Subject: Draw-out air circuit breaker, 1600 A, for our low voltage switchgear

We build switchgear for factories and power stations. We need a three-pole, draw-out, low voltage air circuit breaker to connect and protect one feeder. We expect to take 600 a year. It is a middle-priced product: reliability counts, but so does cost.

Ratings are 600 V AC, 60 Hz, 1600 A continuous, and 50 kA interrupting. It must withstand 2200 V for 60 s. It works indoors, upright, in still air, and the cell can shed 500 W. It must close from our 125 V DC battery, up to twice a minute, and also by hand when the battery is dead. Remote tripping uses the same battery. Overcurrent tripping must need no outside supply: adjustable at least from 0.9 to 1.4 times rated current, riding through a motor start of 6 times for 4 s, and instantaneous below 10 times. A trip must always win over a closing command, and a held command must not reclose it.

The cell is fixed:
- Clear space 600 wide, 820 high, 900 deep overall; our lift truck takes 200 kg.
- Flat stabs 80 x 25 mm, 140 mm pitch, two rows 254 mm apart, up to 2 mm high or low.
- Floor rails 520 mm over their outsides, with notched locking bars 10 x 10 mm at 460 mm centres.
- An earth jaw for a 38 mm round boss, and two sockets, 68 mm apart, for control plugs 60 x 22 mm with four contacts above and four below at 14 mm pitch.
- A door opening 130 x 340 mm, through which the operator works the breaker and sees its position.

Nobody may be able to draw it out closed. Once it is out, a fitter must reach the contacts with hand tools.

The maker should have a general switchgear shop: sheet metal, welding, machining, assembly and test, with the usual outside suppliers for castings, forgings, mouldings, pressings, springs, windings, insulation and plating.

# The design

**What the cell and the fault ask for**

The first peak of a 50 kA fault is about 2.2 x 50 = 110 kA. It blows touching contacts apart, and pushes neighbouring poles apart with 2e-7 x 110,000² / 0.14 = 17 kN per metre of conductor. At 1600 A the limit is heat. The breaker must also close with the battery dead, so nothing may need current to keep it closed.

**Carrying three live poles in an earthed frame**

1. The poles stand at the stabs' 140 pitch. Four pultruded glass-fibre bars, 20 square, cross the frame and carry all three. The fault's push runs along the bars, about 17 x 0.254 = 4.3 kN a pole between its studs; whether glue and clamping hold it has to be worked out. A one-piece moulded backplate from side plate to side plate would need a tool over 500 wide for 600 parts a year. The bars are not drilled for the copper: a steel plate behind each pair draws the block against them.
2. The frame is welded from 5 mm side plates and shelves, with a 4 mm back panel and a 3 mm base. Boring it after welding would put a 520-wide frame on a large mill. Instead the mechanism is built on the bench between its own cheeks, and shimmed by 0 to 2 mm until its shafts turn freely.

**Keeping the contacts shut at 110 kA**

3. Each pole has four sprung copper fingers, and each finger's silver-nickel tip has two ridges. Repulsion grows with the square of the current in each spot. Eight spots give an estimated 122 N a finger, or 488 N a pole; one solid contact would be pushed off with eight times that, 3.9 kN. The spring is squeezed 5.4 mm at 38.8 N/mm. Through levers of 25 and 37 mm it presses the tip with 141 N.
4. Twin blades, 12 x 30 each, carry 1600/720 = 2.2 A/mm², and 3.3 for the short way past the pushrod pin's holes. The open main gap is about 30 mm.
5. Arcing on those tips would ruin them, so a separate arcing arm closes first and opens last, with the mains over 3 mm apart. Its tips are tungsten-copper. The arc climbs a runner and a horn into 14 steel plates between glass-laminate cheeks.

**Closing on a battery pulse, and staying closed**

6. A solenoid closes the breaker directly. Its worst load is about 2040 N over 27 mm of stroke, at most 55 J. A charged-spring drive would store that in six more springs like our opening springs (10.7 J each), and add a motor, gearing and a second latch. Safe hand closing will need such springs too, so the solenoid saves only the motor, the gearing and perhaps the latch. The coil takes 22.2 A, or 2.8 kW. A 0.3 s pulse is 0.83 kJ, so two a minute average 28 W.
7. Held-in current is therefore out. The plunger straightens a toggle, and two props drop behind its knee pin. A hexagon bush with an off-centre bore sets the knee's overtravel in twelve positions.
8. The handle lifts the same closing lever through a crank of 17.5 radius.

**Letting a trip win**

9. The toggle's foot stands on a reset lever, which a latch holds by 1.6 mm. Any trip turns the latch; the foot gives way and the contacts open even with the plunger still pushing. A needle roller keeps the tripping torque near 0.8 N m against a latch load of 3.3 kN.
10. Two springs open the breaker: 2 x 200 N x 68.7 mm = 27 N m at the open stop. Two bought shock absorbers take the blow.
11. The overcurrent trips are magnets round each pole's own copper, with an oil dashpot for delay. Self-powered electronics would shape the curve better, but need current transformers, a board and an actuator; 600 a year and a simple curve don't repay that.
12. An anti-pump relay holds itself in while the closing command lasts, so a tripped breaker stays open.

**Meeting the cell**

13. Twenty-four sprung fingers grip each stab, in a retainer that floats on shoulder screws. Rigid jaws would load the studs whenever a stab sits high or low.
14. Two dogs drop into the locking bars. The lever that lifts them also trips the breaker when its dog is half out.

**How the pieces are made at 600 a year**

- Frame, brackets and most levers: laser-cut steel, bent or welded, then painted, zinc plated or blackened. No press tools, and outlines are free.
- Most shafts and pins: turned C45, or alloy steel where they are highly loaded. Latch, props and rollers are case-hardened.
- Copper: fixed blocks milled; hinge blocks and arcing arms forged with 3° draft, then machined. Blocks, blades and fingers are silvered.
- Contact tips: pressed and sintered, then brazed.
- Hinge rings: silver-graphite, pressed and sintered.
- Solenoid housing: cast ductile iron. Escutcheon and handle: cast aluminium.
- Pole bases, stud plates, pushrods and relay housings: thermoset mouldings with draft and rounded roots.
- Barriers and chute cheeks: routed laminate.
- Bought: bushes, needle bearings, absorbers, microswitch, terminal block, fasteners.

**Order of assembly**

1. Weld and paint the frame; press in the bushes; fit damper and draw-out release.
2. Fit the solenoid, then the bench-built mechanism; shim it; pass the closing shaft through and pin it.
3. Fit trip shaft, overcurrent trips and lower studs.
4. Slide the pole bars, with bases and clamp plates on them, through a side window and clamp them.
5. Fit moving contacts, upper studs and fixed contacts, then opening springs and main shaft. Set each pole's wipe, then the toggle.
6. Add clusters, control contacts, relays and wiring while the top is open.
7. Fit hood, chutes, escutcheon and handle; test.

**Check against the brief**

- Space 600 x 820 x 900: met. Width is 531 over the side bolts' heads, height 742, depth 781 from handle to fingers.
- 200 kg: met on estimate. The pieces and wiring add up to about 173 kg. Weigh the first one.
- 1600 A within 500 W: to be tested. Estimate 3 x 45 micro-ohms x 1600² = 346 W. The short finger braids run at 400/70 = 5.7 A/mm² and rely on their brazed ends for cooling; their flex life is also unproven.
- 50 kA: to be tested. The margin on the main fingers is 141 N against 122, if they share the current equally. One with 8% more would lift, and each millimetre of lost wipe costs 18 N. Settle the real shares and the least wipe before release, and fit stronger springs if they ask for them.
- 2200 V for 60 s: to be tested.
- Battery closing, twice a minute: to be tested. Estimated pull is 3250 N where the load peaks at 2040, at 125 V and without a fault. A fault's first peak raises the latch's load from 3.3 to 7 kN, so closing onto one isn't shown: work out whether the plunger's momentum carries it home, or enlarge the solenoid. Ask the buyer for the battery's lowest voltage.
- Remote tripping: to be tested. The trip coil takes 1.8 A from the battery.
- Hand closing: not met onto a fault, where it isn't safe; the pull is to be tested. About 42 N m at 170 mm is 247 N, a hard pull that needs the handle's end. The hand also sets the closing speed, and a slow pull onto a fault could weld the tips in front of the operator. The handle must load springs that snap them shut, and the 50 kA test must include closing by hand. Storing up to 55 J over the handle's 116° turn takes 27 N m on average, or 160 N, and more at the end of the pull; closing onto a fault needs more than 55 J. The springs' place, their latch and their hold on the closing lever have to be worked out.
- Overcurrent tripping without a supply: met; each pole's own current works its magnet.
- Overload setting 0.9 to 1.4: scale runs from 0.8 to 1.6; calibration to be tested.
- 6 times for 4 s: to be tested; estimate 6 s.
- Instantaneous below 10 times: set at 8, to be tested. It is sealed at the works, and the user can't change it.
- Trip wins, no reclosing: the anti-pump relay meets the second. The latch frees the contacts, but whether they then open hangs on the hinges' dry drag, still to be measured; prove both on every breaker.
- Stabs 2 mm high or low: met; the clusters follow 3.
- Rails, locking bars, earth jaw, control sockets and door opening: met at the given sizes; the escutcheon, 99 wide and under 320 high, passes the door's 130 x 340, and its face plate, 166 x 380, stays behind the door. The flag shows through a window.
- No withdrawal closed: not met with welded contacts; otherwise the dog's trip finger opens the breaker. Look at the flag first. A stop moved by the main shaft must let the lever trip, but hold the dogs in their notches until the shaft is fully open. Its way past the trip shaft, and its strength against a hard push on the lever, have to be worked out.
- Contacts reached with hand tools: met. Each chute lifts out after two screws and one lead bolt, once the front panel and its liners are off.
- Middle price: not costed. Compare the solenoid with a motor that loads the hand-closing springs.
- Reliability: not shown. The buyer has to say how many operations it must last; then run one breaker that long.

The contact hinges turn on silver-graphite rings, 1 mm thick, which slide without grease. Fine-silver rings would need fresh grease at each service, because dry they would drag an estimated 26 of the opening springs' 27 N m, and a fault might not be cleared. Greased, at a friction of 0.15, they would drag 4 N m, and our closing loads count on that. If dry silver-graphite has a friction of 0.3, it drags 8 N m and leaves 19 for opening; closing over the main shaft's 22° then takes 4 x 0.38 = 1.5 J more. The rings' dry drag and heating have to be measured.

Trade-offs we accept: the dashpots have open oil wells, so the breaker stays upright or travels with them empty. The solenoid comes out only after the closing, trip and main shafts, the right-hand opening spring and the right-hand pole.

The model that follows doesn't yet have the hand-closing springs or the stop against withdrawal. These two, the hinges' drag and heating, the poles' hold on their bars, the main fingers' margin and the solenoid's closing onto a fault must all be settled before we release it for making.

design.py (build123d, millimetres) builds the pieces and their assembly, and ends with product, the parts list, where each made piece names the folder of its shop programs. Its other words: bodies: what moves as one, the first standing still; joins: how the copies of a body hold; joints: a tree, each at 0 in the pose drawn; stops: copies that meet at the end of a range; loops: pins that close a linkage; followers: pushed along until they touch; springs: their two ends; order: each copy with the way it comes from, and how far; show: about six seconds of the product at work; yearly: how many are made in a year; spec: the ratings, loads, sizes and flows of such a product; drives: what moves each axis; tools: tool points with their payload; harnesses: wires and cables with their ends, holds and runs, cut to length; fills: oil, gas, sand, potting or vacuum in a vessel, not drawn. Part 1 of 9:

FILE: design.py
"""Three-pole draw-out air circuit breaker, 1600 A, 600 V, 50 kA; solenoid or hand closed; drawn open."""

import math

from build123d import *


CUT = Mode.SUBTRACT
LEFT, RIGHT, FRONT, REAR, DOWN, UP = (-1, 0, 0), (1, 0, 0), (0, -1, 0), (0, 1, 0), (0, 0, -1), (0, 0, 1)
BOTH = (-1, 1)
ZERO = (0, 0)


# ---------------------------------------------------------------- plane geometry; points of the linkage are (y, z)
def polar(centre, radius, angle):
    return centre[0] + radius * math.cos(math.radians(angle)), centre[1] + radius * math.sin(math.radians(angle))


def heading(a, b):
    return math.degrees(math.atan2(b[1] - a[1], b[0] - a[0]))


def rel(point, origin):
    return point[0] - origin[0], point[1] - origin[1]


def swing(point, centre, angle):
    return polar(centre, math.dist(centre, point), heading(centre, point) + angle)


def meet(a, reach_a, b, reach_b, side):
    """Where two links from a and b meet, left (1) or right (-1) of the line from a to b."""
    span = math.dist(a, b)
    return polar(a, reach_a, heading(a, b) + side * math.degrees(math.acos((reach_a**2 + span**2 - reach_b**2) / (2 * reach_a * span))))


def pair(u, v):
    return [(-u, v), (u, v)]


# ---------------------------------------------------------------- sizes
CLEAR = {3: 3.4, 4: 4.5, 5: 5.5, 6: 6.6, 8: 9, 10: 11}  # ISO 273 medium
COARSE, TAP_DRILL = {3: 0.5, 4: 0.7, 5: 0.8, 6: 1, 8: 1.25, 10: 1.5}, {4: 3.3, 5: 4.2, 6: 5, 8: 6.8, 10: 8.5}
DRAFT = math.tan(math.radians(1.2))
RIVET_HOLE = {3: 3.1, 5: 5.2}
INSERTS = {4: (5.6, 7), 5: (6.4, 10)}  # threaded inserts: outside, length
PIN = 10  # the linkage's pins
RUN, TIGHT, END_PLAY = 0.06, 0.04, 0.2  # off a running pin, onto a pressed one, at each end of a pin
SHIM = 1  # shim packs are made up at fitting, from 0 to 2, to take up the welded frame's error

# Frame
HALF, PLATE = 260, 5
INNER = HALF - PLATE
FOLD = 2 * PLATE  # outside radius of the frame's bends
BASE_T, SKID, SKID_WALL, BASE_L = 3, 15, 2, 600
BASE_TOP = BASE_T + SKID
BASE_OPENING = (195, 200, 440)  # half width, from y, to y
BASE_SLOT, BASE_SLOT_W = [(215, 67), (215, 123)], 5
LOWER, UPPER, LIP, SHELF_L = 124, 366, 26, 170
SIDE_FRONT, NOSE_DROP, SIDE_TOP, SIDE_LIP = 68, 28, 563, 23
SLOPE_FOOT, SLOPE = (188, 380), 60
SIDE_NOTCH, TOP_FOLD = (174, 354), (298, 448)
BACK, BACK_T, BACK_TOP, BACK_LIP, BACK_SEAM = 456, 4, 665, 38, 0.5
BACK_VENTS = [(45, 85), (300, 368)]  # from z, to z: air passes to the studs behind each pole
SIDE_TABS, TAB_END = [(548, 452), (376, 286), (245, 138)], 472
WINDOWS, WINDOW_R = [(314, 443, 365, 474), (348, 443, 230, 314), (314, 443, 45, 148)], 10
SIDE_HOLES = [(145, 327), (192, 327), (223, 274), (330, 228), (257, 434), (382, 544)]
LIFT_HOLE, PROBE_HOLE = (304, 524), (334, 296)
SOCKET_Y, SOCKET_D = 52, 76
EARTH_AT, EARTH_D, EARTH_H, EARTH_FLOOR, EARTH_BAR_T, EARTH_SCREWS = (203, 610), 38, 22, 12, 8, (515, 540)
SPARE_HOLES = {5: [(-71, 41)], 6: [(68, 38), (101, 44), (-35, 122)], 8: [(74, 64), (-82, 95)], 14: [(-89, 33)], 18: [(212, 28)]}
NAMEPLATE_AT, NAMEPLATE, NAMEPLATE_RIVET = (162, 348), (108, 13), 49

# Poles
PITCH = 140
POLES = (-PITCH, 0, PITCH)
BAR, BAR_R, BAR_Y, BAR_Z, BAR_DY, BAR_DZ = 20, 2, 378, 418, 31, 35
BARS = [(i * BAR_DY, j * BAR_DZ) for j in BOTH for i in BOTH]
SEAT_X, SEAT_FACE, SEAT_H, SEAT_BOLT, STRAP_BOLT, STRAP_T = INNER - 10, 42, 34, (47, 65), 17, 8
BAR_BARRIERS = (-224, -73.5, 73.5, 224)
BLOCK_Z, HINGE_TOP = BAR_Z + BAR_DZ + BAR / 2, BAR_Z - BAR_DZ - BAR / 2  # copper lies on and under the bars
POLE_W, THROAT = 74, 50
STUD_W, STUD_T, STUD_EDGE, STUD_FRONT, STUD_END = 80, 25, 5, 421, 586
STUDS = (207, 461)
LAP_Y, LAP_X, LAP_END = 436, 17, 451
STUD_WINDOW, STUD_PLATE, STUD_PLATE_T, STUD_COLLAR, STUD_SCREW = (110, 116), (136, 150), 6, 22, (50, 67)
BASE_SCREW_X, BASE_SCREW_Y, JOINT_Y = 20, 11, 408
BLOCK_SCREW_Y, HINGE_SCREW_Y = BAR_Y + BASE_SCREW_Y, BAR_Y - BASE_SCREW_Y
BASE_H, BASE_W, BASE_WEB, CLAMP_PLATE, CLAMP_T = BAR_DZ + BAR / 2 - 1, 70, 8, (56, 66), 10
BASE_ROOT, BASE_LEDGE_ROOT = BAR_R - 0.5, 1  # the pole base's fillets, which stay clear of the bars' and clamp plates' edges
BLOCK_FRONT, BLOCK_WALL, BLOCK_STEP, BLOCK_TOP, BLOCK_TAIL, POCKET_END = 328, 354, 369, 535, 488.5, 366
BLOCK_RELIEF = (336, 498)  # the cheeks are cut back to this y, up to this z, so the main tip never comes between them
FINGER_PIN, FINGER_PIN_D, FINGER_W, FINGER_T, FINGER_SEAT, FINGER_BACK = (341, 515), 16, 12, 16, 326, 346
CONTACT_Z, FINGER_SPRING_Z = 478, 490  # closed, a finger presses with 141 N; at 110 kA peak the two ridges of its tip repel with 122 N
TIP_GROOVE, FINGER_ROCK = (2, 0.2), 0.2  # a finger rocks on its pin until both ridges of its tip bear
BRAID_WINDOW, FINGER_BRAID, FINGER_BRAID_D, CHUTE_LEDGE = (497.5, 525.5), (376, 518.5), 12, (378, 527)  # a braid's foot in y and its head in z
FINGER_BRAID_L, FINGER_BRAID_WAY = 39.5, -20  # between its pressed ends; its heading as it leaves the finger's heel
FINGERS = [12.4 * (k - 1.5) for k in range(4)]
WIPE, TIP_T = 5, 3  # the arcing tips wipe 13, so the mains stand over 3 apart as these meet or part
HINGE, ARM_PIN, ARC_PIN, BLADE_T = (306, 337), (304, 440), (312, 529), 12  # the arm's pins as closed
HINGE_FOOT = HINGE_TOP - 20  # the face that takes the trip's turn
HINGE_FACES, HINGE_LAP, KNUCKLE, FORGED = (HINGE_FOOT - HINGE[1], HINGE_TOP - HINGE[1]), 30, 22, 3  # FORGED: stock on a forging
HINGE_SHIM = (28, 10.2, 1)  # silver-graphite rings carry the current across the hinge; picked for thickness at fitting
# The rings run dry: at a friction of 0.3, still to be measured, the three hinges drag 8 N m at the main shaft, where dry fine silver would drag 26; the opening springs give 27 N m at the open stop and 52 as the arcing tips part.
KNUCKLE_W = THROAT - 2 * HINGE_SHIM[2] - RUN
HINGE_SHOULDER, HINGE_THREAD, THRUST_WASHER = 80, 13, (16, 10, 1)  # ISO 7379 shoulder screw, DIN 988 washers
DISC_FITTED = (HINGE_SHOULDER - POLE_W - 2 * THRUST_WASHER[2]) / 4  # the shoulder sets four disc springs in series, each pressed 0.35: 660 N
ARC_W, ARC_TIP, ARC_SEAT, ARC_REACH, ARC_BORE = 16, (326, 554), 17, 26, 13
ARC_LEAN, ARC_SWING = 15, 34  # the arcing arm is upright in the middle of its wipe, and leans toward the runner when free
ARC_TAIL, ARC_TAIL_W, ARC_BACK, ARC_BACK_WAY = (-28, -62), 6, 8.5, 207  # its tail's end, from the pin; the tail's upper edge passes the pin at ARC_BACK
ARC_SHOULDER = polar(ZERO, ARC_BACK, ARC_BACK_WAY - 90)
ARC_STOP = polar(polar(ARC_PIN, ARC_BACK + PIN / 2, ARC_BACK_WAY - 90 - ARC_LEAN), 18, ARC_BACK_WAY - ARC_LEAN)
ARC_NOSE, ARC_NOSE_WAY, ARC_NOSE_R, ARC_SPRING_L, ARC_POCKET = 26, 215, 5, 42, 17  # the spring's end rolls on a round nose
ARC_SPRING_WAY = ARC_NOSE_WAY - 90
ARC_SPRING_FLOOR = polar(polar(ARC_PIN, ARC_NOSE, ARC_NOSE_WAY - ARC_LEAN), -ARC_NOSE_R - ARC_SPRING_L, ARC_SPRING_WAY)
BLADE_EDGES, ARC_BRAID_Z, ARC_BRAID_L = (-14, 16), 410, 200  # the arcing arm's braids loop forward round the pushrod and down to the blades' front edges
ARC_BRAID_WAY, ARC_BRAID_SPLAY = 150, -15  # a braid's heading as it leaves the tail, and its splay as it meets the blade
ARC_BRAID_LOOP = [(12, 234, 491), (35, 209, 464), (44, 231, 426)]  # on the upright arm, the arcing arm free: x from the pole, y, z
MAIN_SEAT, BLOCK_CHAMFER = (FINGER_SEAT - 2 * TIP_T + WIPE, CONTACT_Z), (14, 20)  # the arcing arm's tail swings in under the chamfer
RUNNER_SCREW, RUNNER_T = (29, 358), 5

# Primary disconnects: they take the cell's stabs, flat bar 80 x 25
CLUSTER = [6.5 * (k - 5.5) for k in range(12)]
CLUSTER_T, CLUSTER_H, CLUSTER_HEEL, CLUSTER_TIP, GROOVE_Y, COMB_T = 5, 13, -46, 43, -40, 0.8
HEEL_D, HEEL_Z = 8, STUD_T / 2 + 2.5
RETAINER_T, RETAINER_W, RETAINER_SLOT, RETAINER_SCREW = 1.5, 86, 36, 25
CLUSTER_FLOAT, RETAINER_SHOULDER = 2, (7, 2)  # a cluster floats on two DIN 923 screws, and follows a stab that is 3 high or low

# Secondary disconnects
SECONDARY_X, SECONDARY_Y, SECONDARY_Z = 170, 512, (628, 696)
SECONDARY_W, SECONDARY_L, SECONDARY_H, NECK_L, NECK_STEP, NECK_SCREW = 60, 91, 22, 38, 3, (15, 18)
WAYS, WAY_SCREW, CONTACT_T = [14 * (k - 1.5) for k in range(4)], 46, 0.8
WAY_FLOOR = SECONDARY_H / 2 - CONTACT_T
RAIL_BOLTS, RAIL_Z = (-180, -60, 60, 180), 645
TOP_BRACKET_BOLTS = [(80, 482), (120, 482)]

MAIN, MAIN_D, MAIN_TURN, COLLAR_X = (256, 367), 30, 22, HALF - 25 - SHIM - END_PLAY
CRANK_T, CRANK_R, CRANK_OPEN, DRIVE_R, DRIVE_OPEN = 16, 75, 125, 70, 191
PUSHROD, FORK = 65, 27
ECCENTRIC, ECCENTRIC_THREAD, ECCENTRIC_FLATS, EYE_R, EYE_W = 1, (16, 1.5), 22, 13, 28  # it sets each pole's wipe, 1.4 either way
LINK, LINK_T = 61, 5
RESET, RESET_ARM, RESET_ANGLE, RESET_TAIL, LATCH_ROLLER, ROLLER_PIN_L = (232, 249), 45, 167, 57, 20, 30
TRIP, TRIP_D, TRIP_TURN, LATCH_BITE = (229, 170), 12, 17, 1.6  # the latch holds 3.3 kN (7 at a fault's first peak), and lets go after 2 degrees, with 0.8 N m
LATCH_PIN_WAY, ROLLER_NEEDLE_L = 35, 15  # the latch's pin lies in the bent shaft's neutral plane, within 10 degrees; the roller's HK1015 bears 8.8 kN
LATCH_GAP = 0.4  # it lets the latch drop in; the roller takes it up as the breaker closes, but the reset lever is kept on its stop
NEEDLE_WALL, NEEDLE_L, NEEDLE_PLAY, JOURNAL_FIT, CUP_FIT, DOWEL_FIT = 2, 10, 0.03, 0.01, 0.02, 0.03  # drawn cups HK: F8 inside the needles, journal h6, seat N7
TRIP_SEAT_D, ROLLER_SEAT_D = (d + 2 * NEEDLE_WALL - CUP_FIT for d in (TRIP_D, PIN))
PROP, PROP_X, PROP_T, PROP_TURN = (128, 338), 24.5, 6, 16
CHEEK_IN, CHEEK_T = 28, 5
CHEEK_OUT = CHEEK_IN + CHEEK_T
CHEEK_FEET, TOOLING_HOLES, LEAD_IN = [(50, 35), (50, 150)], [(238, 112), (30, 185)], 0.5
TOP_BOLT, TOP_SCREWS, TOP_BLOCK_T = (0, 109), [(103, 354.5), (146, 354.5)], 11
CHEEK_FOOT, CHEEK_TOP, SETTING_PLAY = LOWER + SHIM, UPPER - PLATE - SHIM, 2  # the mechanism is shimmed and shifted until its shafts turn freely in the side plates
PROP_SPRING_Y, PROP_SPRING_Z = 157, (333, 357)
RESET_STOP, LATCH_STOP, PROP_STOP = (26, 218), (24, 280), (24, 216)  # radius and angle from each pivot
ANCHOR_PINS = RESET_ANCHOR, TRIP_ANCHOR = (253, 196), (172, 140)
HOOK_GROOVE, RESET_EAR, LATCH_EAR = (6, 2), 5, (-11, 3)  # floor and width; thickness; root and thickness
LEVER_SLOT, ROLLER_SLOT, CRANK_SLOT, LINK_SHOULDER = (11, 22), (ROLLER_NEEDLE_L + 1.4, 16), (17, 17), 20  # forks: width, floor behind the pin
WRAPPED_WALL, WRAPPED_L = 1, 6
CRANK_PIN = polar(MAIN, CRANK_R, CRANK_OPEN)
DRIVE_PIN = polar(MAIN, DRIVE_R, DRIVE_OPEN)
ARM_PIN_OPEN = meet(HINGE, math.dist(HINGE, ARM_PIN), CRANK_PIN, PUSHROD, -1)
PUSHROD_EYE = meet(CRANK_PIN, PUSHROD, ARM_PIN_OPEN, ECCENTRIC, 1)
ARM_OPEN = heading(HINGE, ARM_PIN_OPEN) - heading(HINGE, ARM_PIN)
FOOT_PIN = polar(RESET, RESET_ARM, RESET_ANGLE)
KNEE = meet(FOOT_PIN, LINK, DRIVE_PIN, LINK, 1)
KNEE_CLOSED = meet(FOOT_PIN, LINK, polar(MAIN, DRIVE_R, DRIVE_OPEN - MAIN_TURN), LINK, 1)
LATCH_REACH = math.sqrt(math.dist(RESET, TRIP) ** 2 - RESET_TAIL**2)  # the roller presses straight at the trip shaft
TAIL_PIN = meet(RESET, RESET_TAIL, TRIP, LATCH_REACH, -1)
LATCH_FACE, PROP_FACE = LATCH_REACH - LATCH_ROLLER / 2 - LATCH_GAP, math.dist(KNEE_CLOSED, PROP) - PIN / 2 - 0.1  # from their pivots
LATCH_WAY, PROP_WAY = heading(TRIP, TAIL_PIN), heading(PROP, KNEE_CLOSED)
CROSS_PINS = [polar(RESET, *RESET_STOP), polar(TRIP, *LATCH_STOP), polar(PROP, *PROP_STOP)]
STEADY, STEADY_D, STEADY_T, STEADY_IN, STEADY_HOLE, SLEEVE_D = (240, 283), 18, 5, CRANK_T / 2 + 1, 10.5, 36  # two eyes hold the main shaft down against the toggle
SLEEVES = {"Shaft sleeve": 31.5, "Middle sleeve": 60.5, "End sleeve": 80}  # lengths

# Opening springs
TRUNNION, TRUNNION_D, TRUNNION_FLAT = (DRIVE_PIN[0], 312), 30, 8
CRANK_STOP = (206, 338.45)  # ends the opening 1 before the absorbers bottom
OPENING_L, YOKE_GAP, YOKE_T, YOKE_BLOCK, YOKE_SCREWS = 90, 36, 4, (30, 10), (146, 161)
SPRING_ROD_D, ROD_THREAD, ROD_NOSE, ROD_RELIEF, ROD_END_R, SPRING_SEAT_T = 16, 19, 8, (7.8, 3), 10, 4
ROD_SHOULDER, ROD_SEAT = -22, TRUNNION[1] - TRUNNION_FLAT - OPENING_L - DRIVE_PIN[1]  # from the rod's pin
ABSORBER = (TRUNNION[0] + 1, DRIVE_PIN[1] + ROD_SEAT - ROD_THREAD - ROD_NOSE)  # where a rod's nose lies on it; each takes half the opening blow of 24 J
ABSORBER_D, ABSORBER_PITCH, ABSORBER_L, ABSORBER_STROKE, ABSORBER_ROD, ABSORBER_CAP, ABSORBER_CH, ABSORBER_OUT = 14, 1.5, 69, 12.5, 4.8, 10, 5, 20.5  # CAP, CH: its button
ABSORBER_PRESSED, ABSORBER_PLATE_T, ABSORBER_BOLTS = ABSORBER_STROKE - 1, 6, [(-25, 153), (70, 153)]  # the bolts stand both sides of the plunger's gap

# Closing shaft and solenoid
CLOSER, CLOSER_D, CLOSER_END, LEVER_T, HUB_L = (240, 66), 25, 16, 10, 19
HUB_PIN = 10  # two to each lever: they shear at 1750 N m, three times the solenoid's working torque
HUB_OD, LONG_HUB_L = 40, 105  # the plunger lever's inner hub carries its torque up to the mechanism, so that little of the shaft twists
MAIN_SEAT_D, MAIN_BOSS, END_SEAT_D, END_BOSS, CLOSER_SEAT_D = 38, 11, 18, 6, 32  # seats of the bushes and their bosses
CLOSER_SHOULDER = INNER - END_BOSS - 2
REST_Y, SOLE_Z = 112, 48  # a damper takes the plunger's fall of 1.3 J and then gives way, so that its weight draws the reset lever onto its pin
DAMPER_D, DAMPER_PITCH, DAMPER_L, DAMPER_ROD, DAMPER_STROKE, DAMPER_PRESSED = 8, 1, 40, 2.9, 6, 4  # 2 of its stroke are spare
DAMPER_TOP = SOLE_Z - DAMPER_STROKE + DAMPER_PRESSED
SOLENOID, SOLENOID_W, SOLENOID_FACET, SOLENOID_Z, CAP_T = (162, 67), 136, 56, (141, 336), 8
SOLENOID_SCREWS, CAP_SCREW = [(121, 20), (189, 20), (162, 122)], 50
COIL_BORE, COIL_D, COIL_TOP, CAP_SPIGOT, CORE_RECESS, CORE_BOLT_Z = 120, 116, 316, 3, 2, 347
FORMER_D, FORMER_L, FORMER_T, GUIDE_TUBE, TUBE_SEAT = 69, 169.5, 3, 65, 64
RESIDUAL_D, RESIDUAL_DEEP, RESIDUAL_GAP, AIR_GROOVE = 20, 5, 0.5, (4, 3)
LEAD_HOLE, LEAD_D, EAR_CUT, EAR_STEP, CAP_BOSS, CAP_SEAT = (60, 200), 12, 18, 2.5, 14, 4
LEAD_GROOVE = (55.5, 10, 16)  # the leads are threaded out first and ride up this groove with the coil: its axis, its end above their hole, and its cutter
COIL_PLATE, COIL_PLATE_Z, COIL_PLATE_SCREW, FACET_WAY = (80, 32), 252, 35, (1, -1, 0)  # the coil's rating plate, on the right front facet
FACET = polar(ZERO, (SOLENOID_W + SOLENOID_FACET) / 2 / math.sqrt(2), -45)
COIL_FOOT, CAP_SCREWS = SOLENOID_Z[0] + CAP_SPIGOT, [(i * CAP_SCREW, j * CAP_SCREW) for i in BOTH for j in BOTH]
PLUNGER_D, PLUNGER_PLAY, PLUNGER_FOOT, PLUNGER_L, STROKE = 60, 0.3, 52, 184, 27
CORE_FACE = PLUNGER_FOOT + PLUNGER_L + STROKE + RESIDUAL_GAP
CLOSER_ARM = CLOSER[0] - SOLENOID[1]
HUB_X = [x + s * (LEVER_T + HUB_L) / 2 for x, s in ((0, -1), (0, 1), (SOLENOID[0], 1))]
LONG_HUB_X = SOLENOID[0] - LEVER_T / 2 - LONG_HUB_L + HUB_L / 2  # its pin
HUB_PIN_X = sorted([*HUB_X, LONG_HUB_X])
CLOSER_TURN = math.degrees(math.atan(STROKE / CLOSER_ARM))
CLOSING_LINK = 52
LEVER_PIN = polar(KNEE, CLOSING_LINK, 194)
LEVER_PIN_HOME = swing(LEVER_PIN, CLOSER, -CLOSER_TURN)  # with the plunger seated the knee is 5.6 past the props; shaft, levers and pins give 3.7 of that
INDEX_FLATS, INDEX_THROW, INDEX_WAY, INDEX_EYE = 19, 2.5, 285, 16  # the lever's pin lies off centre in a hexagon bush, whose twelve positions set that overtravel, 2.5 either way
INDEX_AT = polar(LEVER_PIN, INDEX_THROW, INDEX_WAY)
MAIN_OVER = DRIVE_OPEN - heading(MAIN, meet(meet(FOOT_PIN, LINK, LEVER_PIN_HOME, CLOSING_LINK, -1), LINK, MAIN, DRIVE_R, 1))
RESET_TURN = (heading(RESET, meet(meet(LEVER_PIN_HOME, CLOSING_LINK, DRIVE_PIN, LINK, -1), LINK, RESET, RESET_ARM, -1)) - RESET_ANGLE) % 360  # trip-free

# Cutoff switch: the plunger lever closes it in the last 1 of the stroke, after the props have dropped, and also in a trip-free stroke
SWITCH_Y, SWITCH_X, SWITCH_T, SWITCH_H, SWITCH_HOLES = 125, (-21, 7), 10, 16, [(4, 13.1), (-18.2, 2.8)]  # V3 size, from its button
SWITCH_BUTTON, SWITCH_PRESSED, SWITCH_TABS, SWITCH_TAB_L, SWITCH_SCREWS, SWITCH_BRACKET_T = 3, 1.6, (4, 10), 8, pair(8, 56), 2
LEVER_EYES = 24, 12
LEVER_RISE = math.radians(CLOSER_TURN) - math.asin((LEVER_EYES[0] - LEVER_EYES[1]) / (CLOSER_ARM + 1))  # of the plunger lever's upper edge, seated
SWITCH_Z = CLOSER[1] + LEVER_EYES[0] / math.cos(LEVER_RISE) + (CLOSER[0] - SWITCH_Y + SWITCH_BUTTON / 2) * math.tan(LEVER_RISE) - SWITCH_PRESSED + SWITCH_BUTTON

# Escutcheon and handle
FACE_Z, ESCUTCHEON, ESCUTCHEON_D, WALL = 277, (99, 311), 62, 4
PAD, PAD_Z, PAD_D, WINDOW, WINDOW_Z, WINDOW_BEVEL = (72, 260), 263, 76, (41, 26), 368, 3
FACE_PLATE, FACE_R, FACE_Y, FACE_RIM, FACE_T, BEAD = (166, 380), 27, -57, 10, 1.5, 4
FACE_OPENING = (ESCUTCHEON[0] + 4, ESCUTCHEON[1] + 4, 6)
FACE_SEAT, CLIP_SEAT, FACE_SCREW_Y, PANE = 157, 44, -32, (47, 32, 1.5)
SPINE_W, SPINE_T, SPINE_BOLTS, ESCUTCHEON_STEP = 30, 4, (106, 449), (135, 19)  # the escutcheon's ends stand off the spine: from its middle, and by how much
PILLARS, PILLAR_L, PILLAR_STUD = (165, 265), 55, 8
BRACKET_W, BRACKET_T, BRACKET_TOP, BEARING_T, BEARING_SCREW = 100, 4, 459, 15, (10, 20)
HANDLE_Z, HANDLE_D, HUB_D, HUB_BACK, HANDLE_PIN_Y = 324, 16, 44, PAD_D + 3 + END_PLAY, -95
GRIP = [(131, -139, -117, 22), (186, -143, -115, 29), (241, -148, -112, 34), (296, -152, -109, 36), (351, -150, -110, 34)]  # z, front, back, width
HANDLE_CRANK, CRANK_DIP, HANDLE_RANGE, CRANK_Y, HANDLE_SEAT_D, CRANK_PIN_LEAN = 17.5, 36, (-50, 116), 31, 22, 45
YOKE_STUD, YOKE_ROLLER, YOKE_FOOT = polar(ZERO, HANDLE_CRANK, 180 + CRANK_DIP), (18, 10), -27.5
STOP_ARM, STOP_EYE = 55, 8  # the crank's arm meets the upper shelf after the props have dropped, 1 before the plunger seats
HANDLE_STOP = polar(ZERO, STOP_ARM, 180 + HANDLE_RANGE[1] - math.degrees(math.asin((UPPER - PLATE - HANDLE_Z - STOP_EYE) / STOP_ARM)))
BEARING_HALF, STOP_STUD_R = 17, 26  # at the end of the tripping turn a stud meets the bearing's flank
STOP_STUD = polar(ZERO, STOP_STUD_R, HANDLE_RANGE[0] + math.degrees(math.acos((BEARING_HALF + 4) / STOP_STUD_R)))
NEUTRAL, NEUTRAL_GUIDES, NEUTRAL_EYE, NEUTRAL_TENON, NEUTRAL_THREAD = (0, 49), (152, 215), 13, (36, 48), (138, 155)  # the sprung rod under the yoke
LIFT_RANGE, HAND_TRIP_GAP = [swing(YOKE_STUD, ZERO, -a)[1] - YOKE_STUD[1] for a in HANDLE_RANGE], 3.5
LIFT_PLAY = 1.8  # under the lift stud: the closing lever sinks until the reset lever is on its stop, in every position of the index bush
LIFT_T, LIFT_W, LIFT_GUIDES = 8, 30, (160, 270)
STUD_NOTCH = (5, 10)  # depth and half height: the yoke stud's head passes the lift bar with 2.8 when the mechanism is set 1.5 forward
LIFT_X = -CHEEK_IN + END_PLAY + LIFT_T / 2
FLAG, FLAG_R, FLAG_TAIL, FLAG_OPEN, FLAG_LINK_X = (-42, 365), 27.5, 14, 298, 38.5
FLAG_W, FLAG_ARC, FLAG_WALL, FLAG_DRAFT, FLAG_HUB = 50, (143, 263), 2.8, 0.75, (12, 44.2)
SMALL_CRANK, SMALL_OPEN, ROD_T, FLAG_BORE = 35, 281, 4, 6.3
SMALL_PIN, FLAG_PIN = polar(MAIN, SMALL_CRANK, SMALL_OPEN), polar(FLAG, FLAG_TAIL, FLAG_OPEN)

# Hood and arc chutes
SHEET, HOOD_X, HOOD_TOP, HOOD_REAR, POST_Y = 3, 226, 742, 382, 115
PANEL_W, PANEL_FOOT, PANEL_SCREW, CLIP_T = 462, 385, (213, 478), 1.5
LINER_T, LINERS = 2, 2
LINER_Y = POST_Y - CLIP_T - LINERS * LINER_T
POST_RIVETS, REAR_RIVETS, REAR_RIVET_X, POST_SCREW = [(139, 457), (139, 499)], [(367, 661), (367, 702)], 211, (207, 135)
REAR_SHEET_Z, TENONS, TENON = (560, 715), (595, 685), 30
CHUTE_Y, CHUTE_Z, CHUTE_W, CHUTE_WALL, CHUTE_CHEEK = (130, 380), (BLOCK_TOP, 715), 88, 12, 4
CHUTE_WALLS = (CHUTE_Y[0] + CHUTE_WALL / 2, CHUTE_Y[1] - CHUTE_WALL / 2)
CHUTE_SCREWS = [(y, z) for y in CHUTE_WALLS for z in (578, 680)]
SPLITTERS, SPLITTER_T, SPLITTER_TABS = [165 + 14 * k for k in range(14)], 1.5, (605, 675)
TAB_W, STAKE = 20, (2, 24)  # a splitter's tab, and its end as spread outside the cheek
CHUTE_RAIL_Z, CHUTE_RAIL_H, CHUTE_RAIL_BOLT, HORN_SCREW_Z, HORN_SCREW_STEP = 550, 30, 208, 638, 25
HORN_T, HORN_TIP, HORN_WING = 4, (252, 557), (228, 24)  # the end of the horn's underside; the middle and width of its wings, which lie in both cheeks
MUFFLER_TABS = [48 * (k - 2) for k in range(5)]  # from its middle; with them it bears 4 bar
HORN_LUG, HORN_LEAD_X, CABLE_LUG = (24, 520), 59, (2.5, 12, 32)  # the lead's lane beside its pole; the lug's palm, barrel and length
CHUTE_STAY_W, CHUTE_STAY_Y, CHUTE_STAY_KNEE, CHUTE_STAY_JOG, CHUTE_STAY_T = 16, 403, 598, 12, 4  # stay and screw hold 1200 N, their share of 1.5 bar under the muffler

ARMATURE, ARMATURE_T, ARMATURE_TIP, AIR_GAP = (425, 160), 10, 268, 4
MAGNET_Y, MAGNET_W, LINER_END = (361, 397), 100, 12  # the liner stands out at both ends, for 14 of creepage
CLEAT, CLEAT_Z, STACK_BOLTS = 10, (172, 251), (178, 245)  # the stack is bolted across its sheets to two cleats, which the frame's screws hold
STACK_W, STACK_WINDOW, STACK_HOLE = MAGNET_W - 1, 67, 5  # the cleats are slid out against the frame before the stack's bolts are tightened
CLEAT_X, CLEAT_Y = (MAGNET_W - CLEAT) / 2, MAGNET_Y[0] - CLEAT / 2
MAGNET_SCREWS = [(CLEAT_Y, z) for z in (190, 225)]
ARMATURE_TOP = ARMATURE[1] + ARMATURE_T / 2
ARMATURE_STACK_W, ARMATURE_STACK_Y, ARMATURE_BAR = 87, (MAGNET_Y[0] - 2, MAGNET_Y[1] + 4), 8  # the sheets in the armature's fork, and the fork's cross bar ahead of them
ARMATURE_TURN = math.degrees(math.atan(AIR_GAP / (ARMATURE[0] - MAGNET_Y[0])))
TURN_W, TURN_T, TURN_FRONT, TURN_H = 60, 12, 326, HINGE_FOOT - STUDS[0] - STUD_T / 2
TURN_PATH = [(JOINT_Y + 15 - TURN_FRONT, TURN_H), (0, TURN_H), (0, 0), (LAP_END - TURN_FRONT, 0)]
DASHPOT_THREAD, DASHPOT_BORE, STAY_D, STAY_FLAT, STAY_THREAD, ARMATURE_NOSE = (30, 1.5), 26, 8, (3, 50), 20, (16, 4.5)  # the nose's length and thickness
TRIP_WEB, TRIP_BOLT, DASHPOT_Y, SETTING_Y, STRIKER_Y = 128, (25, 110), 365, 300, ARMATURE_TIP + 4.5
DASHPOT_SEAL, SEAL_GROOVE, CUP_LEAD = (22, 2), (22.8, 2.7, -17.3), (1.2, 2.5)  # O-ring; its groove's floor, width and level; its lead-in
DASHPOT_ROD, ROD_COLLAR, PISTON_STUD, ROD_PASSAGE = 10, 13, 7, (4.5, -8)  # the hollow rod joins the room under the piston to the well: its bore, and the level of its mouth
WELL, WIPER, NECK_D, NECK_SLOT = (20, -10), (22, 3), 32, (23, 10)  # the oil well and its floor; a felt ring; the slot for the timing lever and its floor
COVER_THREAD, COVER_SPIGOT, COVER_ROOF, CUP_MOUTH, CUP_RECESS = -10, -21, (21, 25), -13, 2  # the roof: across, and its slope
PISTON_FACE, PISTON_T, VALVE_DISC, VALVE_ROOM, VALVE_PORTS, ORIFICE = -42, 8, (18, 8.2, 0.5), 1.3, pair(6.5, 0), (0, 10.5)
PISTON_LIFT, CUP_FLOOR = 5, PISTON_FACE - PISTON_T - 3
TIMING_W, TIMING_Z, TIMING_TURN = NECK_SLOT[0] - 1, TRIP_WEB + NECK_SLOT[1] + 2, 5  # the timing lever: width, underside, swing
SETTING_PULL = 13.5  # N at the setting spring, at 1.1 times the rated current
PICKUPS, SETTING_SCREW, SCALE_Y, SCALE_W, SCALE_L, SCALE_RIVETS = (0.8, 1, 1.2, 1.4, 1.6), 80, SETTING_Y + 11, 30, 44, pair(8, 10)  # pick-ups in times the rating
PISTON_TOP, PISTON_THREAD = ARMATURE_TOP - TRIP_WEB + 42, 14
STAY_X, STAY_SCREW = MAGNET_W / 2 + SHEET + STAY_FLAT[0], (BAR_Y + BAR_DY, 143)
STAY_L = HINGE_TOP + 16 - STAY_SCREW[1]
HANGER_X, HAND_TONGUE_X, TRIP_ARM_X, TRIP_FLAT, TRIP_SPINE = 239, -22.5, PITCH / 2, 4, (14, 26, 50)
TRIP_SCREWS, TRIP_COLLAR_X = (-215, -TRIP_ARM_X, HAND_TONGUE_X, TRIP_ARM_X), HANGER_X + SHIM + 9
TRIP_BAR_Z = TRIP[1] - TRIP_FLAT - SHEET
TAB_KNEE, TAB_ANGLE, TAB_L, STRIKER_GAP = 32, 30, 18, 6  # an armature runs free for 6 of its 9.5, and strikes when its pull has grown fivefold
STRIKER_Z = TRIP_BAR_Z + (STRIKER_Y - 1.5 - TRIP[0] - TAB_KNEE) * math.tan(math.radians(TAB_ANGLE)) - STRIKER_GAP
TRIP_FLATS = [(-236, -189), *((x - half, x + half) for x, half in ((-TRIP_ARM_X, 9), (HAND_TONGUE_X, 5.2), (TRIP_ARM_X, 9)))]
SHUNT, SHUNT_W, SHUNT_Y, SHUNT_TOP, SHUNT_STROKE, SHUNT_NOSE, SHUNT_RUN = (-198, 159), 55, (27, 90), 196, 12, 177, 7.5  # its plunger runs free before it strikes
SHUNT_SCREWS, SHUNT_HOLE = (SHUNT_Y[0] - 10, SHUNT_Y[1] + 10), 22
SHUNT_BORE, SHUNT_SEAT, SHUNT_FACE, SHUNT_ROD, ROD_SPIGOT = 16, 20, 28, 6, (5, 10)
BOBBIN_L, BOBBIN_T, BOBBIN_R, SHUNT_COIL_D = SHUNT_Y[1] - SHUNT_Y[0] - 2 * SHEET - 2 * END_PLAY, 2.5, 1, 53
RELEASE, RELEASE_X, RELEASE_TURN, BUTTON_Y, DOG_Y, RELEASE_SPRING_Y = (150, 36), 230, 5.5, 68, 270, 105
RELEASE_D, RELEASE_T, RELEASE_PIN_X = 10, 6, 246
LOCK_BAR = (10, 10)  # width and height of the two notched bars on the cell's floor, which pass under the base
DOG_TIP, DOG_HALF, DOG_RAKE = 2, 12, 16  # a dog stands 8 deep in its notch and lifts 10.5; its front is square to the pull

# Controls
COILS = {"Closing coil": (1700, 1.4, 22.2), "Shunt coil": (4100, 0.4, 1.8), "Relay coil": (11500, 0.09, 0.06)}  # turns, wire, amperes in a pulse at 125 V
COILS["Cutoff coil"] = (18500, 0.071, 0.023)  # 5400 ohms, 2.9 W: it may stay on for good
GROMMETS, UPPER_GROMMET, SWITCH_GROMMET, GROMMET_D = [(-80, 63), (242, 60)], (-238, 97), (82, SWITCH_Y), 16
UPPER_GROMMET_D = 20  # the supply loom's upper branches, 14 across together, are threaded through it with their terminals on
RESISTOR_AT, RESISTOR_LUG, RESISTOR_SCREWS, HOLDER_T = (-134, 170), (22, -17, -15), [(-152, 197), (-116, 197)], 2  # the tip of a lug, from the resistor's origin
LUG_T, LUG_BARREL, ANGLE_LUG = 0.8, (4.8, 3), (12.5, 12)  # a barrel's outside and bore; an angle lug's barrel: from the eye, and its height
LOOM_D, LOOM_Y = {-1: 7.9, 1: 11.1}, 446  # the clips of the left and the right loom; both rise ahead of the back panel
SIDE_CLIPS = [((282, 310), DOWN), ((LOOM_Y, 514), FRONT)]  # and the way to each one's stud; the looms pass under the hinge bolts' holes
LOOM_CLIPS = {-1: [((125, 318), DOWN), *SIDE_CLIPS], 1: SIDE_CLIPS}
RISERS = {-1: [(-226, 357, RIGHT), (-170, 622, LEFT)], 1: [(226, 357, LEFT), (242, 594, LEFT), (242, 634, LEFT)]}  # clips on the back panel: x, z, the way to the stud
TRIP_LEAD_D, TRIP_LEAD_CLIP = 6.4, (78, 268)  # on the left side plate, above the shunt trip's plug
P_CLIP_T, P_CLIP_LEG, STUD_FLANGE = 1.3, 14, 1
LOOM_NOTCH = (FOLD, 437)  # in the right side plate's lip: from its outer face, from y
TIE_HOLES = {PLATE: (5.5, 11), SHEET: (4.5, 9)}  # by the plate's thickness: the two holes that a cable tie passes, and their pitch
SHELF_TIES, SIGNAL_TIE, COIL_TIES = [(-105, 134), *pair(50, 134)], (241, 158), [(0, 32), (105, 30), (200, 30)]  # on the upper shelf; under the lower
WING, WING_TIES = (-45, 166, 286), [(-66, 274), (-66, 174)]  # the contactor bracket's wing: to x, from z, to z; its ties
BRACKET_TIE = (72, 683.5)  # behind the secondary bracket's web
COIL_BLOCK_AT, COIL_BLOCK, COIL_BLOCK_SEAT, COIL_BLOCK_PITCH = (-73, 220), (54, 27, 18), 10, 14  # the closing coil's terminal block
COIL_BLOCK_HOLES, COIL_BLOCK_WAYS = pair(1.5 * COIL_BLOCK_PITCH, 0), [p for s in BOTH for p in pair(COIL_BLOCK_PITCH / 2, s * COIL_BLOCK_PITCH / 2)]  # lower row first
TERMINAL_PILLAR = (8, 10, 7)  # height, stud, depth of thread: it holds a contact to its base, whether or not a wire is on it
BUTTON_D, BUTTON_T, BUTTON_DOME, TERMINAL_T, TERMINAL_W = 5, 1.2, 8, 2, 9

# Relays and contactor share one clapper magnet. On its base, u runs from the cover's screw toward the contacts, w across, v to the front
RELAY_AT, RELAY, RELAY_SCREW, RELAY_POST, RELAY_RING = (-168, 40.5), (106, 65, 53.5), 46, (0, 18.5), (0, -2)
CONTACTOR_AT, CONTACTOR_U, CONTACTOR_W, CONTACTOR_STEP, CONTACTOR_RING = (-149.5, 261), (-44, 68), 81, (14, 34, 9), (35, 0)
CONTACTOR_BACK, CONTACTOR_FOOT, CONTACTOR_EAR, EAR_T = 88, 25, (-18, 52.5), 5
CONTACTOR_SCREWS = [(CONTACTOR_AT[0] + s * CONTACTOR_EAR[1], CONTACTOR_AT[1] + CONTACTOR_EAR[0]) for s in BOTH]
DIODE = (9, 1.3, 15)  # P600: body, lead, half its length as fitted
DIODE_AT = (RESISTOR_AT[0] - RESISTOR_LUG[0] + DIODE[2] - 2, CONTACTOR_BACK + RESISTOR_LUG[1], RESISTOR_AT[1] + RESISTOR_LUG[2] - DIODE[1] / 2)
SOLDER_POST = (7, 12, 2, 20)  # body and pin, across and high; it holds the diode's free lead and its wire
SOLDER_POST_AT = (DIODE_AT[0] + DIODE[2] - 2, DIODE_AT[2] - (DIODE[1] + SOLDER_POST[2]) / 2)
CASE_WALL, CASE_ROOM, CASE_DRAFT, DECK_T, COVER_RING = 3, 55, 0.6, 4, (27, 24, 0.6)
CASE_FRONT, RELAY_MIDDLE, CASE_ROOT = CASE_ROOM + CASE_WALL, CASE_ROOM + CASE_WALL - RELAY[1] / 2, CASE_WALL / 2
RELAY_PANEL = (60, 21, 0.4, 16.5)  # a sunk panel for a label on the case's top: width, length, depth, and its middle from the front
RELAY_PARTITION, SKIRT_T, WIRE_GAP, ARC_BARRIER = (40, 42.5), 5.5, (20, 60), (22, 50)
CORE_U, CORE_D, POLE_SHOE, POLE_FACE, CORE_POCKET = -20, 12, 18, 36, (6.5, 12)
SPOOL_D, SPOOL_L, SPOOL_T, YOKE_U, YOKE_W, YOKE_H = 26, 30, 2, (-39.5, -5.5), 36, 49
CLAPPER_U, CLAPPER_T, CLAPPER_TURN, CLAPPER_PIN, FOLLOW = (-38.5, -5.5), 5, 5, 3, 0.2  # FOLLOW: the air gap left as the contacts meet
CLAPPER = (-35, POLE_FACE + FOLLOW + CLAPPER_T / 2)  # its pivot, (u, v)
CLAPPER_TOP = CLAPPER[1] + CLAPPER_T / 2
CLAPPER_STOP = swing((CORE_U - 2, CLAPPER_TOP + CLAPPER_PIN / 2), CLAPPER, CLAPPER_TURN)
CARRIER_RIVETS = [(-10, s * 9) for s in BOTH]
LEAF_T, LEAF_RIVETS, LEAF_BUTTON = 0.5, [(-17.5, s * 4) for s in BOTH], 7
COIL_U, MAKE_U, BREAK_U, POLE_U, CONTACTOR_POLE = 3, 18, 33, 32, 13.5  # terminals
POST_H = CLAPPER_TOP - LEAF_T - 2 * BUTTON_T
BREAK_H = swing((MAKE_U, CLAPPER_TOP + BUTTON_T - BUTTON_DOME), CLAPPER, CLAPPER_TURN)[1] + BUTTON_DOME + BUTTON_T

# Auxiliary switch: four cam stages between five mouldings; (y, z) from its spindle
AUX_X, AUX, AUX_PITCH, AUX_FIN, AUX_BODY, AUX_HUMP = 136, (72, 389), 19, (28.5, 22, 4), (26.5, 7), 14.3  # half depth, top, and the fin's edge
AUX_FINS = [k * AUX_PITCH for k in range(5)]
AUX_STAGES, AUX_ENDS = [x + AUX_PITCH / 2 for x in AUX_FINS[:-1]], (-AUX_PITCH / 2, AUX_FINS[-1] + AUX_PITCH / 2)
AUX_TIES, AUX_TIE_L, AUX_FOOT, AUX_SQUARE = pair(17, -3), 112, (12, 8), 8
AUX_SHEET, TIE_SLEEVE = 1, (6, 4.2)  # a sheet under the switch and tubes on its tie rods close the mouldings' seams to earth: 8 of creepage at the least
AUX_BASE = UPPER + AUX_SHEET
AUX_SCREWS = [(AUX_X + AUX_ENDS[1] + AUX_FOOT[0], AUX[0] + s * AUX_FOOT[1]) for s in BOTH]
AUX_TERMINAL, AUX_FIXED, AUX_BEND = (17.3, AUX_BODY[1] + TERMINAL_T), (12, -13.5), 24.5  # its screw, its button, its back
BRIDGE_T, BRIDGE_HAT, BRIDGE_END, BRIDGE_CLOSED, AUX_FLOOR = 1, 6, 15, -8.9, -20
BRIDGE_WING = AUX_FIXED[1] - 2 * BUTTON_T - BRIDGE_CLOSED
CAM_R, CAM_THROW = 7, 4
AUX_ARM, AUX_OPEN, AUX_LINK_X, AUX_KNEE = 14, 285, 102.5, (112, 348)
AUX_PIN = polar(AUX, AUX_ARM, AUX_OPEN)

AUX_TURN = (AUX_OPEN - heading(AUX, meet(AUX, AUX_ARM, swing(SMALL_PIN, MAIN, -MAIN_TURN), math.dist(AUX_PIN, SMALL_PIN), -1))) % 360
CAM_OPEN = 225 + AUX_TURN / 2
BRIDGE_OPEN = round(polar(ZERO, CAM_THROW, CAM_OPEN)[1] - CAM_R, 2)
AUX_CAMS = [0, 0, 0, 90]  # three stages close with the breaker; a cam put on a quarter turn further opens its stage
LINK_GAP = 0.5
BESIDE, LINK_PIN_X = (LEVER_T + ROD_T) / 2 + LINK_GAP, (LEVER_T + LINK_GAP) / 2  # from a link to its lever, and to the middle of their pin
SMALL_X, AUX_LEVER_X = [FLAG_LINK_X + BESIDE, AUX_LINK_X - BESIDE], AUX_LINK_X + BESIDE
FLAG_CRANK_X, FLAG_CLIP_X = FLAG_LINK_X - BESIDE - LEVER_T / 2, FLAG_HUB[0] - 1


# ---------------------------------------------------------------- sketch and feature helpers, used inside the builders
def outline(corners, mode=Mode.ADD):
    """A closed outline through corners (u, v) or (u, v, radius)."""
    turns = []
    for before, corner, after in zip([corners[-1], *corners], corners, [*corners[1:], corners[0]]):
        p, radius = Vector(corner[:2]), corner[2] if len(corner) > 2 else 0
        if radius:
            a, b = (Vector(before[:2]) - p).normalized(), (Vector(after[:2]) - p).normalized()
            half = math.acos(a.dot(b)) / 2
            turns.append((p + a * radius / math.tan(half), p + (a + b).normalized() * (radius / math.sin(half) - radius), p + b * radius / math.tan(half)))
        else:
            turns.append((p,))
    closed(turns, mode)


def closed(turns, mode):
    edges = []
    for turn, following in zip(turns, [*turns[1:], turns[0]]):
        if len(turn) == 3:
            edges.append(Edge.make_three_point_arc(*turn))
        if (turn[-1] - following[0]).length > 1e-6:
            edges.append(Edge.make_line(turn[-1], following[0]))
    face = Face(Wire(edges))
    add(face if face.normal_at().Z > 0 else -face, mode=mode)


def eyes(*circles, mode=Mode.ADD):
    """A lever or slot: the outline drawn tight round circles (centre, radius), listed anticlockwise."""
    normals = [heading(a, b) - math.degrees(math.acos((ra - rb) / math.dist(a, b))) for (a, ra), (b, rb) in zip(circles, [*circles[1:], circles[0]])]
    closed([tuple(Vector(polar(c, r, start + k * ((end - start) % 360) / 2)) for k in range(3)) for (c, r), start, end in zip(circles, [normals[-1], *normals], normals)], mode)


def strip(path, thickness, radius):
    """The section of bent sheet: one face follows path, and the metal lies to its left."""
    ways = [heading(a, b) for a, b in zip(path, path[1:])]
    near, far = [], []
    for point, before, after in zip(path, [ways[0], *ways], [*ways, ways[-1]]):
        bend = (after - before + 180) % 360 - 180
        near.append((*point, bool(bend) * (radius + thickness * (bend > 0))))
        far.append((*polar(point, thickness / math.cos(math.radians(bend / 2)), before + bend / 2 + 90), bool(bend) * (radius + thickness * (bend < 0))))
    outline(near + far[::-1])


def patch(u0, u1, v0, v1, radius=0, mode=Mode.ADD):
    outline([(u0, v0, radius), (u1, v0, radius), (u1, v1, radius), (u0, v1, radius)], mode)


def holes(places, d):
    with Locations(*places):
        Circle(d / 2, mode=CUT)


def blend(radius):
    """Rounds the sharp inside corners of the sketch."""
    face, corners = faces()[0], []
    for corner in face.vertices():
        p = Vector(corner)
        a, b = ((edge % end) * (1 - 2 * end) for edge in face.edges() for end in (0, 1) if (edge @ end - p).length < 1e-5)
        if a.get_angle(b) < 170 and not face.is_inside(p + (a + b).normalized() * 0.05):
            corners.append(corner)
    fillet(corners, radius)


def stop_slot(radius, angle, travel, d=8, mode=CUT):
    """The curved slot in a lever that lets it turn by travel about a fixed stop pin."""
    SlotArc(Edge.make_three_point_arc(*(polar(ZERO, radius, angle + k * travel / 2) for k in range(3))), d + 0.1, mode=mode)


def block(x0, x1, y0, y1, z0, z1, mode=Mode.ADD):
    with Locations(((x0 + x1) / 2, (y0 + y1) / 2, (z0 + z1) / 2)):
        Box(abs(x1 - x0), abs(y1 - y0), abs(z1 - z0), mode=mode)


def boss(axis, places, d, start, end, mode=Mode.ADD):
    """Cylinders along axis, from start to end, at places in the other two coordinates."""
    mid = (start + end) / 2
    with Locations(*[{"x": (mid, u, v), "y": (u, mid, v), "z": (u, v, mid)}[axis] for u, v in places]):
        Cylinder(d / 2, abs(end - start), rotation={"x": (0, 90, 0), "y": (90, 0, 0), "z": (0, 0, 0)}[axis], mode=mode)


def drill(axis, places, d, start=-800, end=800):
    boss(axis, places, d, start, end, CUT)


def blind(axis, places, d, mouth, end):
    """Holes that end in the drill's point."""
    way = Vector([(name == axis) * math.copysign(1, end - mouth) for name in "xyz"])
    drill(axis, places, d, mouth, end)
    with Locations(*[Plane({"x": (end, u, v), "y": (u, end, v), "z": (u, v, end)}[axis], z_dir=way) for u, v in places]):
        Cone(d / 2, 0, 0.3 * d, align=(Align.CENTER, Align.CENTER, Align.MIN), mode=CUT)


def tapped(axis, places, d, mouth, end):
    """Blind threads from mouth to end; the tap drill goes three pitches further."""
    drill(axis, places, d, mouth, end)
    blind(axis, places, TAP_DRILL[d], end, end + math.copysign(3 * COARSE[d], end - mouth))


def tie_holes(axis, places, across, thickness):
    """Two holes astride a bundle at each place; across is the heading from one to the other."""
    d, pitch = TIE_HOLES[thickness]
    drill(axis, [polar(p, s * pitch / 2, across) for p in places for s in BOTH], d)


def flange(start, along, outward, length, height, thickness):
    """A flange folded along a plate's edge from start, on the outer face; it points to along x outward."""
    with BuildSketch(Plane(start, x_dir=outward, z_dir=along), mode=Mode.PRIVATE) as section:
        strip([(0, 0), (2 * thickness, 0), (2 * thickness, height)], thickness, thickness)
    extrude(section.sketch, length, dir=along)


def facing(z, way):
    """The sketch plane of a pocket that is cored from the level z, upward (1) or downward (-1)."""
    return Plane((0, 0, z), x_dir=(way, 0, 0), z_dir=(0, 0, way))


def pocket(floor, size, radius, depth, draft, root):
    """The room that a core leaves in a moulding: it widens from its floor, which is rounded into the walls by root."""
    with BuildPart() as room:
        with BuildSketch(floor):
            RectangleRounded(*size, radius)
        extrude(amount=depth, taper=-draft)
        fillet(room.edges().group_by(Axis(floor.origin, floor.z_dir))[0], root)
    return room.part


def turned(profile):
    """A piece turned about z from its half section (r, z)."""
    with BuildPart() as piece:
        with BuildSketch(Plane.XZ):
            outline(profile)
        revolve(axis=Axis.Z)
    return piece.part


def tube(outer, inner, length):
    with BuildPart() as piece:
        with BuildSketch():
            Circle(outer / 2)
            Circle(inner / 2, mode=CUT)
        extrude(amount=length)
    return piece.part


def bar_profile(d, start, end, lead=0.5):
    return [(0, start), (d / 2 - lead, start), (d / 2, start + lead), (d / 2, end - lead), (d / 2 - lead, end), (0, end)]


def ring_profile(d, bore, start, end, lead=0.5):
    r, hole = d / 2, bore / 2
    return [(hole, start + lead), (hole + lead, start), (r - lead, start), (r, start + lead), (r, end - lead), (r - lead, end), (hole + lead, end), (hole, end - lead)]


def grooved(pin, z):
    """The pin with a groove for a spring's hook."""
    floor, width = HOOK_GROOVE
    with BuildPart() as piece:
        add(pin)
        with Locations((0, 0, z - width / 2)):
            add(tube(2 * floor, floor, width), mode=CUT)
    return piece.part


def other_hand(piece):
    with BuildPart() as mirrored:
        add(piece)
        mirror(about=Plane.YZ, mode=Mode.REPLACE)
    return mirrored.part


# ---------------------------------------------------------------- standard parts
HEXAGON = {3: (5.5, 2, 2.4), 4: (7, 2.8, 3.2), 5: (8, 3.5, 4.7), 6: (10, 4, 5.2), 8: (13, 5.3, 6.8), 10: (16, 6.4, 8.4), 14: (21, 8.8, 7), 16: (24, 10, 8)}  # across flats, head, nut (thin from M14)
FLANGE_NUT = {4: (4.6, 10, 0.8), 6: (6, 14.2, 1.1), 8: (8, 17.9, 1.2)}  # DIN 6923: height, the flange and its edge
SOCKET_HEAD = {5: (8.5, 4), 6: (10, 5), 8: (13, 6), 10: (16, 8)}
PAN_HEAD = {3: (5.6, 2.4), 4: (8, 3.1), 5: (9.5, 3.7), 6: (12, 4.6)}
STANDOFF_THREAD, KNURLED_NUT = 10, (20, 5, 10, 11.5)  # DIN 466 M5: the rim and its height, the neck, the whole height
WASHER = {4: (9, 4.3, 0.8), 5: (10, 5.3, 1), 6: (12, 6.4, 1.6), 8: (16, 8.4, 1.6), 10: (20, 10.5, 2)}
LARGE_WASHER = (18, 6.4, 1.6)  # ISO 7093 M6
E_CLIP = {6: (5, 11, 0.7), 8: (6, 12, 0.7), 10: (8, 16, 1), 16: (12, 23, 1.3)}  # by pin: groove, outside, thickness
SPRING_PIN = {3: (0.6, 0.6), 4: (0.8, 0.75), 5: (1, 1), 8: (1.5, 1.8), 10: (2, 2.2)}  # wall, taper
DISC_SPRING, CONICAL_WASHER = (20, 10.2, 0.8), (23, 10.5, 2.5)
CAPTIVE_WASHER, SPRUNG_BOLTS = (18, 2), {"Block screw": 60, "Hinge block bolt": 65}  # DIN 6908 for M8; lengths
LOCK_WASHER = {3: (5.6, 3.1, 1), 5: (8.8, 5.1, 1.6), 6: (9.9, 6.1, 1.6), 8: (12.7, 8.1, 2), 10: (16, 10.2, 2.5)}  # DIN 7980


def shank(d, length):
    return turned([(0, 0), (0, -length), (d / 2 - 0.5, -length), (d / 2, 0.5 - length), (d / 2, 0)])


def hexagon(flats, height):
    cone = turned([(0, 0), (flats / 2 - 0.05, 0), (0.6 * flats, 0.08 * flats), (0.6 * flats, height - 0.08 * flats), (flats / 2 - 0.05, height), (0, height)])
    with BuildPart() as head:
        with BuildSketch():
            RegularPolygon(flats / 2, 6, major_radius=False)
        extrude(amount=height)
        add(cone, mode=Mode.INTERSECT)
    return head.part


def make_hex_bolt(d, length):
    with BuildPart() as bolt:
        add([hexagon(*HEXAGON[d][:2]), shank(d, length)])
    return bolt.part


def make_sprung_bolt(name):
    """M8 with a captive conical washer, drawn flat; origin under the washer."""
    outside, thickness = CAPTIVE_WASHER
    with BuildPart() as bolt:
        boss("z", [ZERO], outside, 0, thickness)
        with Locations((0, 0, thickness)):
            add(make_hex_bolt(8, SPRUNG_BOLTS[name]))
    return bolt.part


def make_nut(d, collar=0):
    flats, _, height = HEXAGON[d]
    with BuildPart() as nut:
        add(hexagon(flats, height))
        if collar:
            boss("z", [ZERO], 0.9 * flats, height, height + collar)
        drill("z", [ZERO], d)
    return nut.part


def make_damper_nut():
    with BuildPart() as nut:  # ISO 4035
        add(hexagon(HEXAGON[DAMPER_D][0], DAMPER_D / 2))
        drill("z", [ZERO], DAMPER_D)
    return nut.part
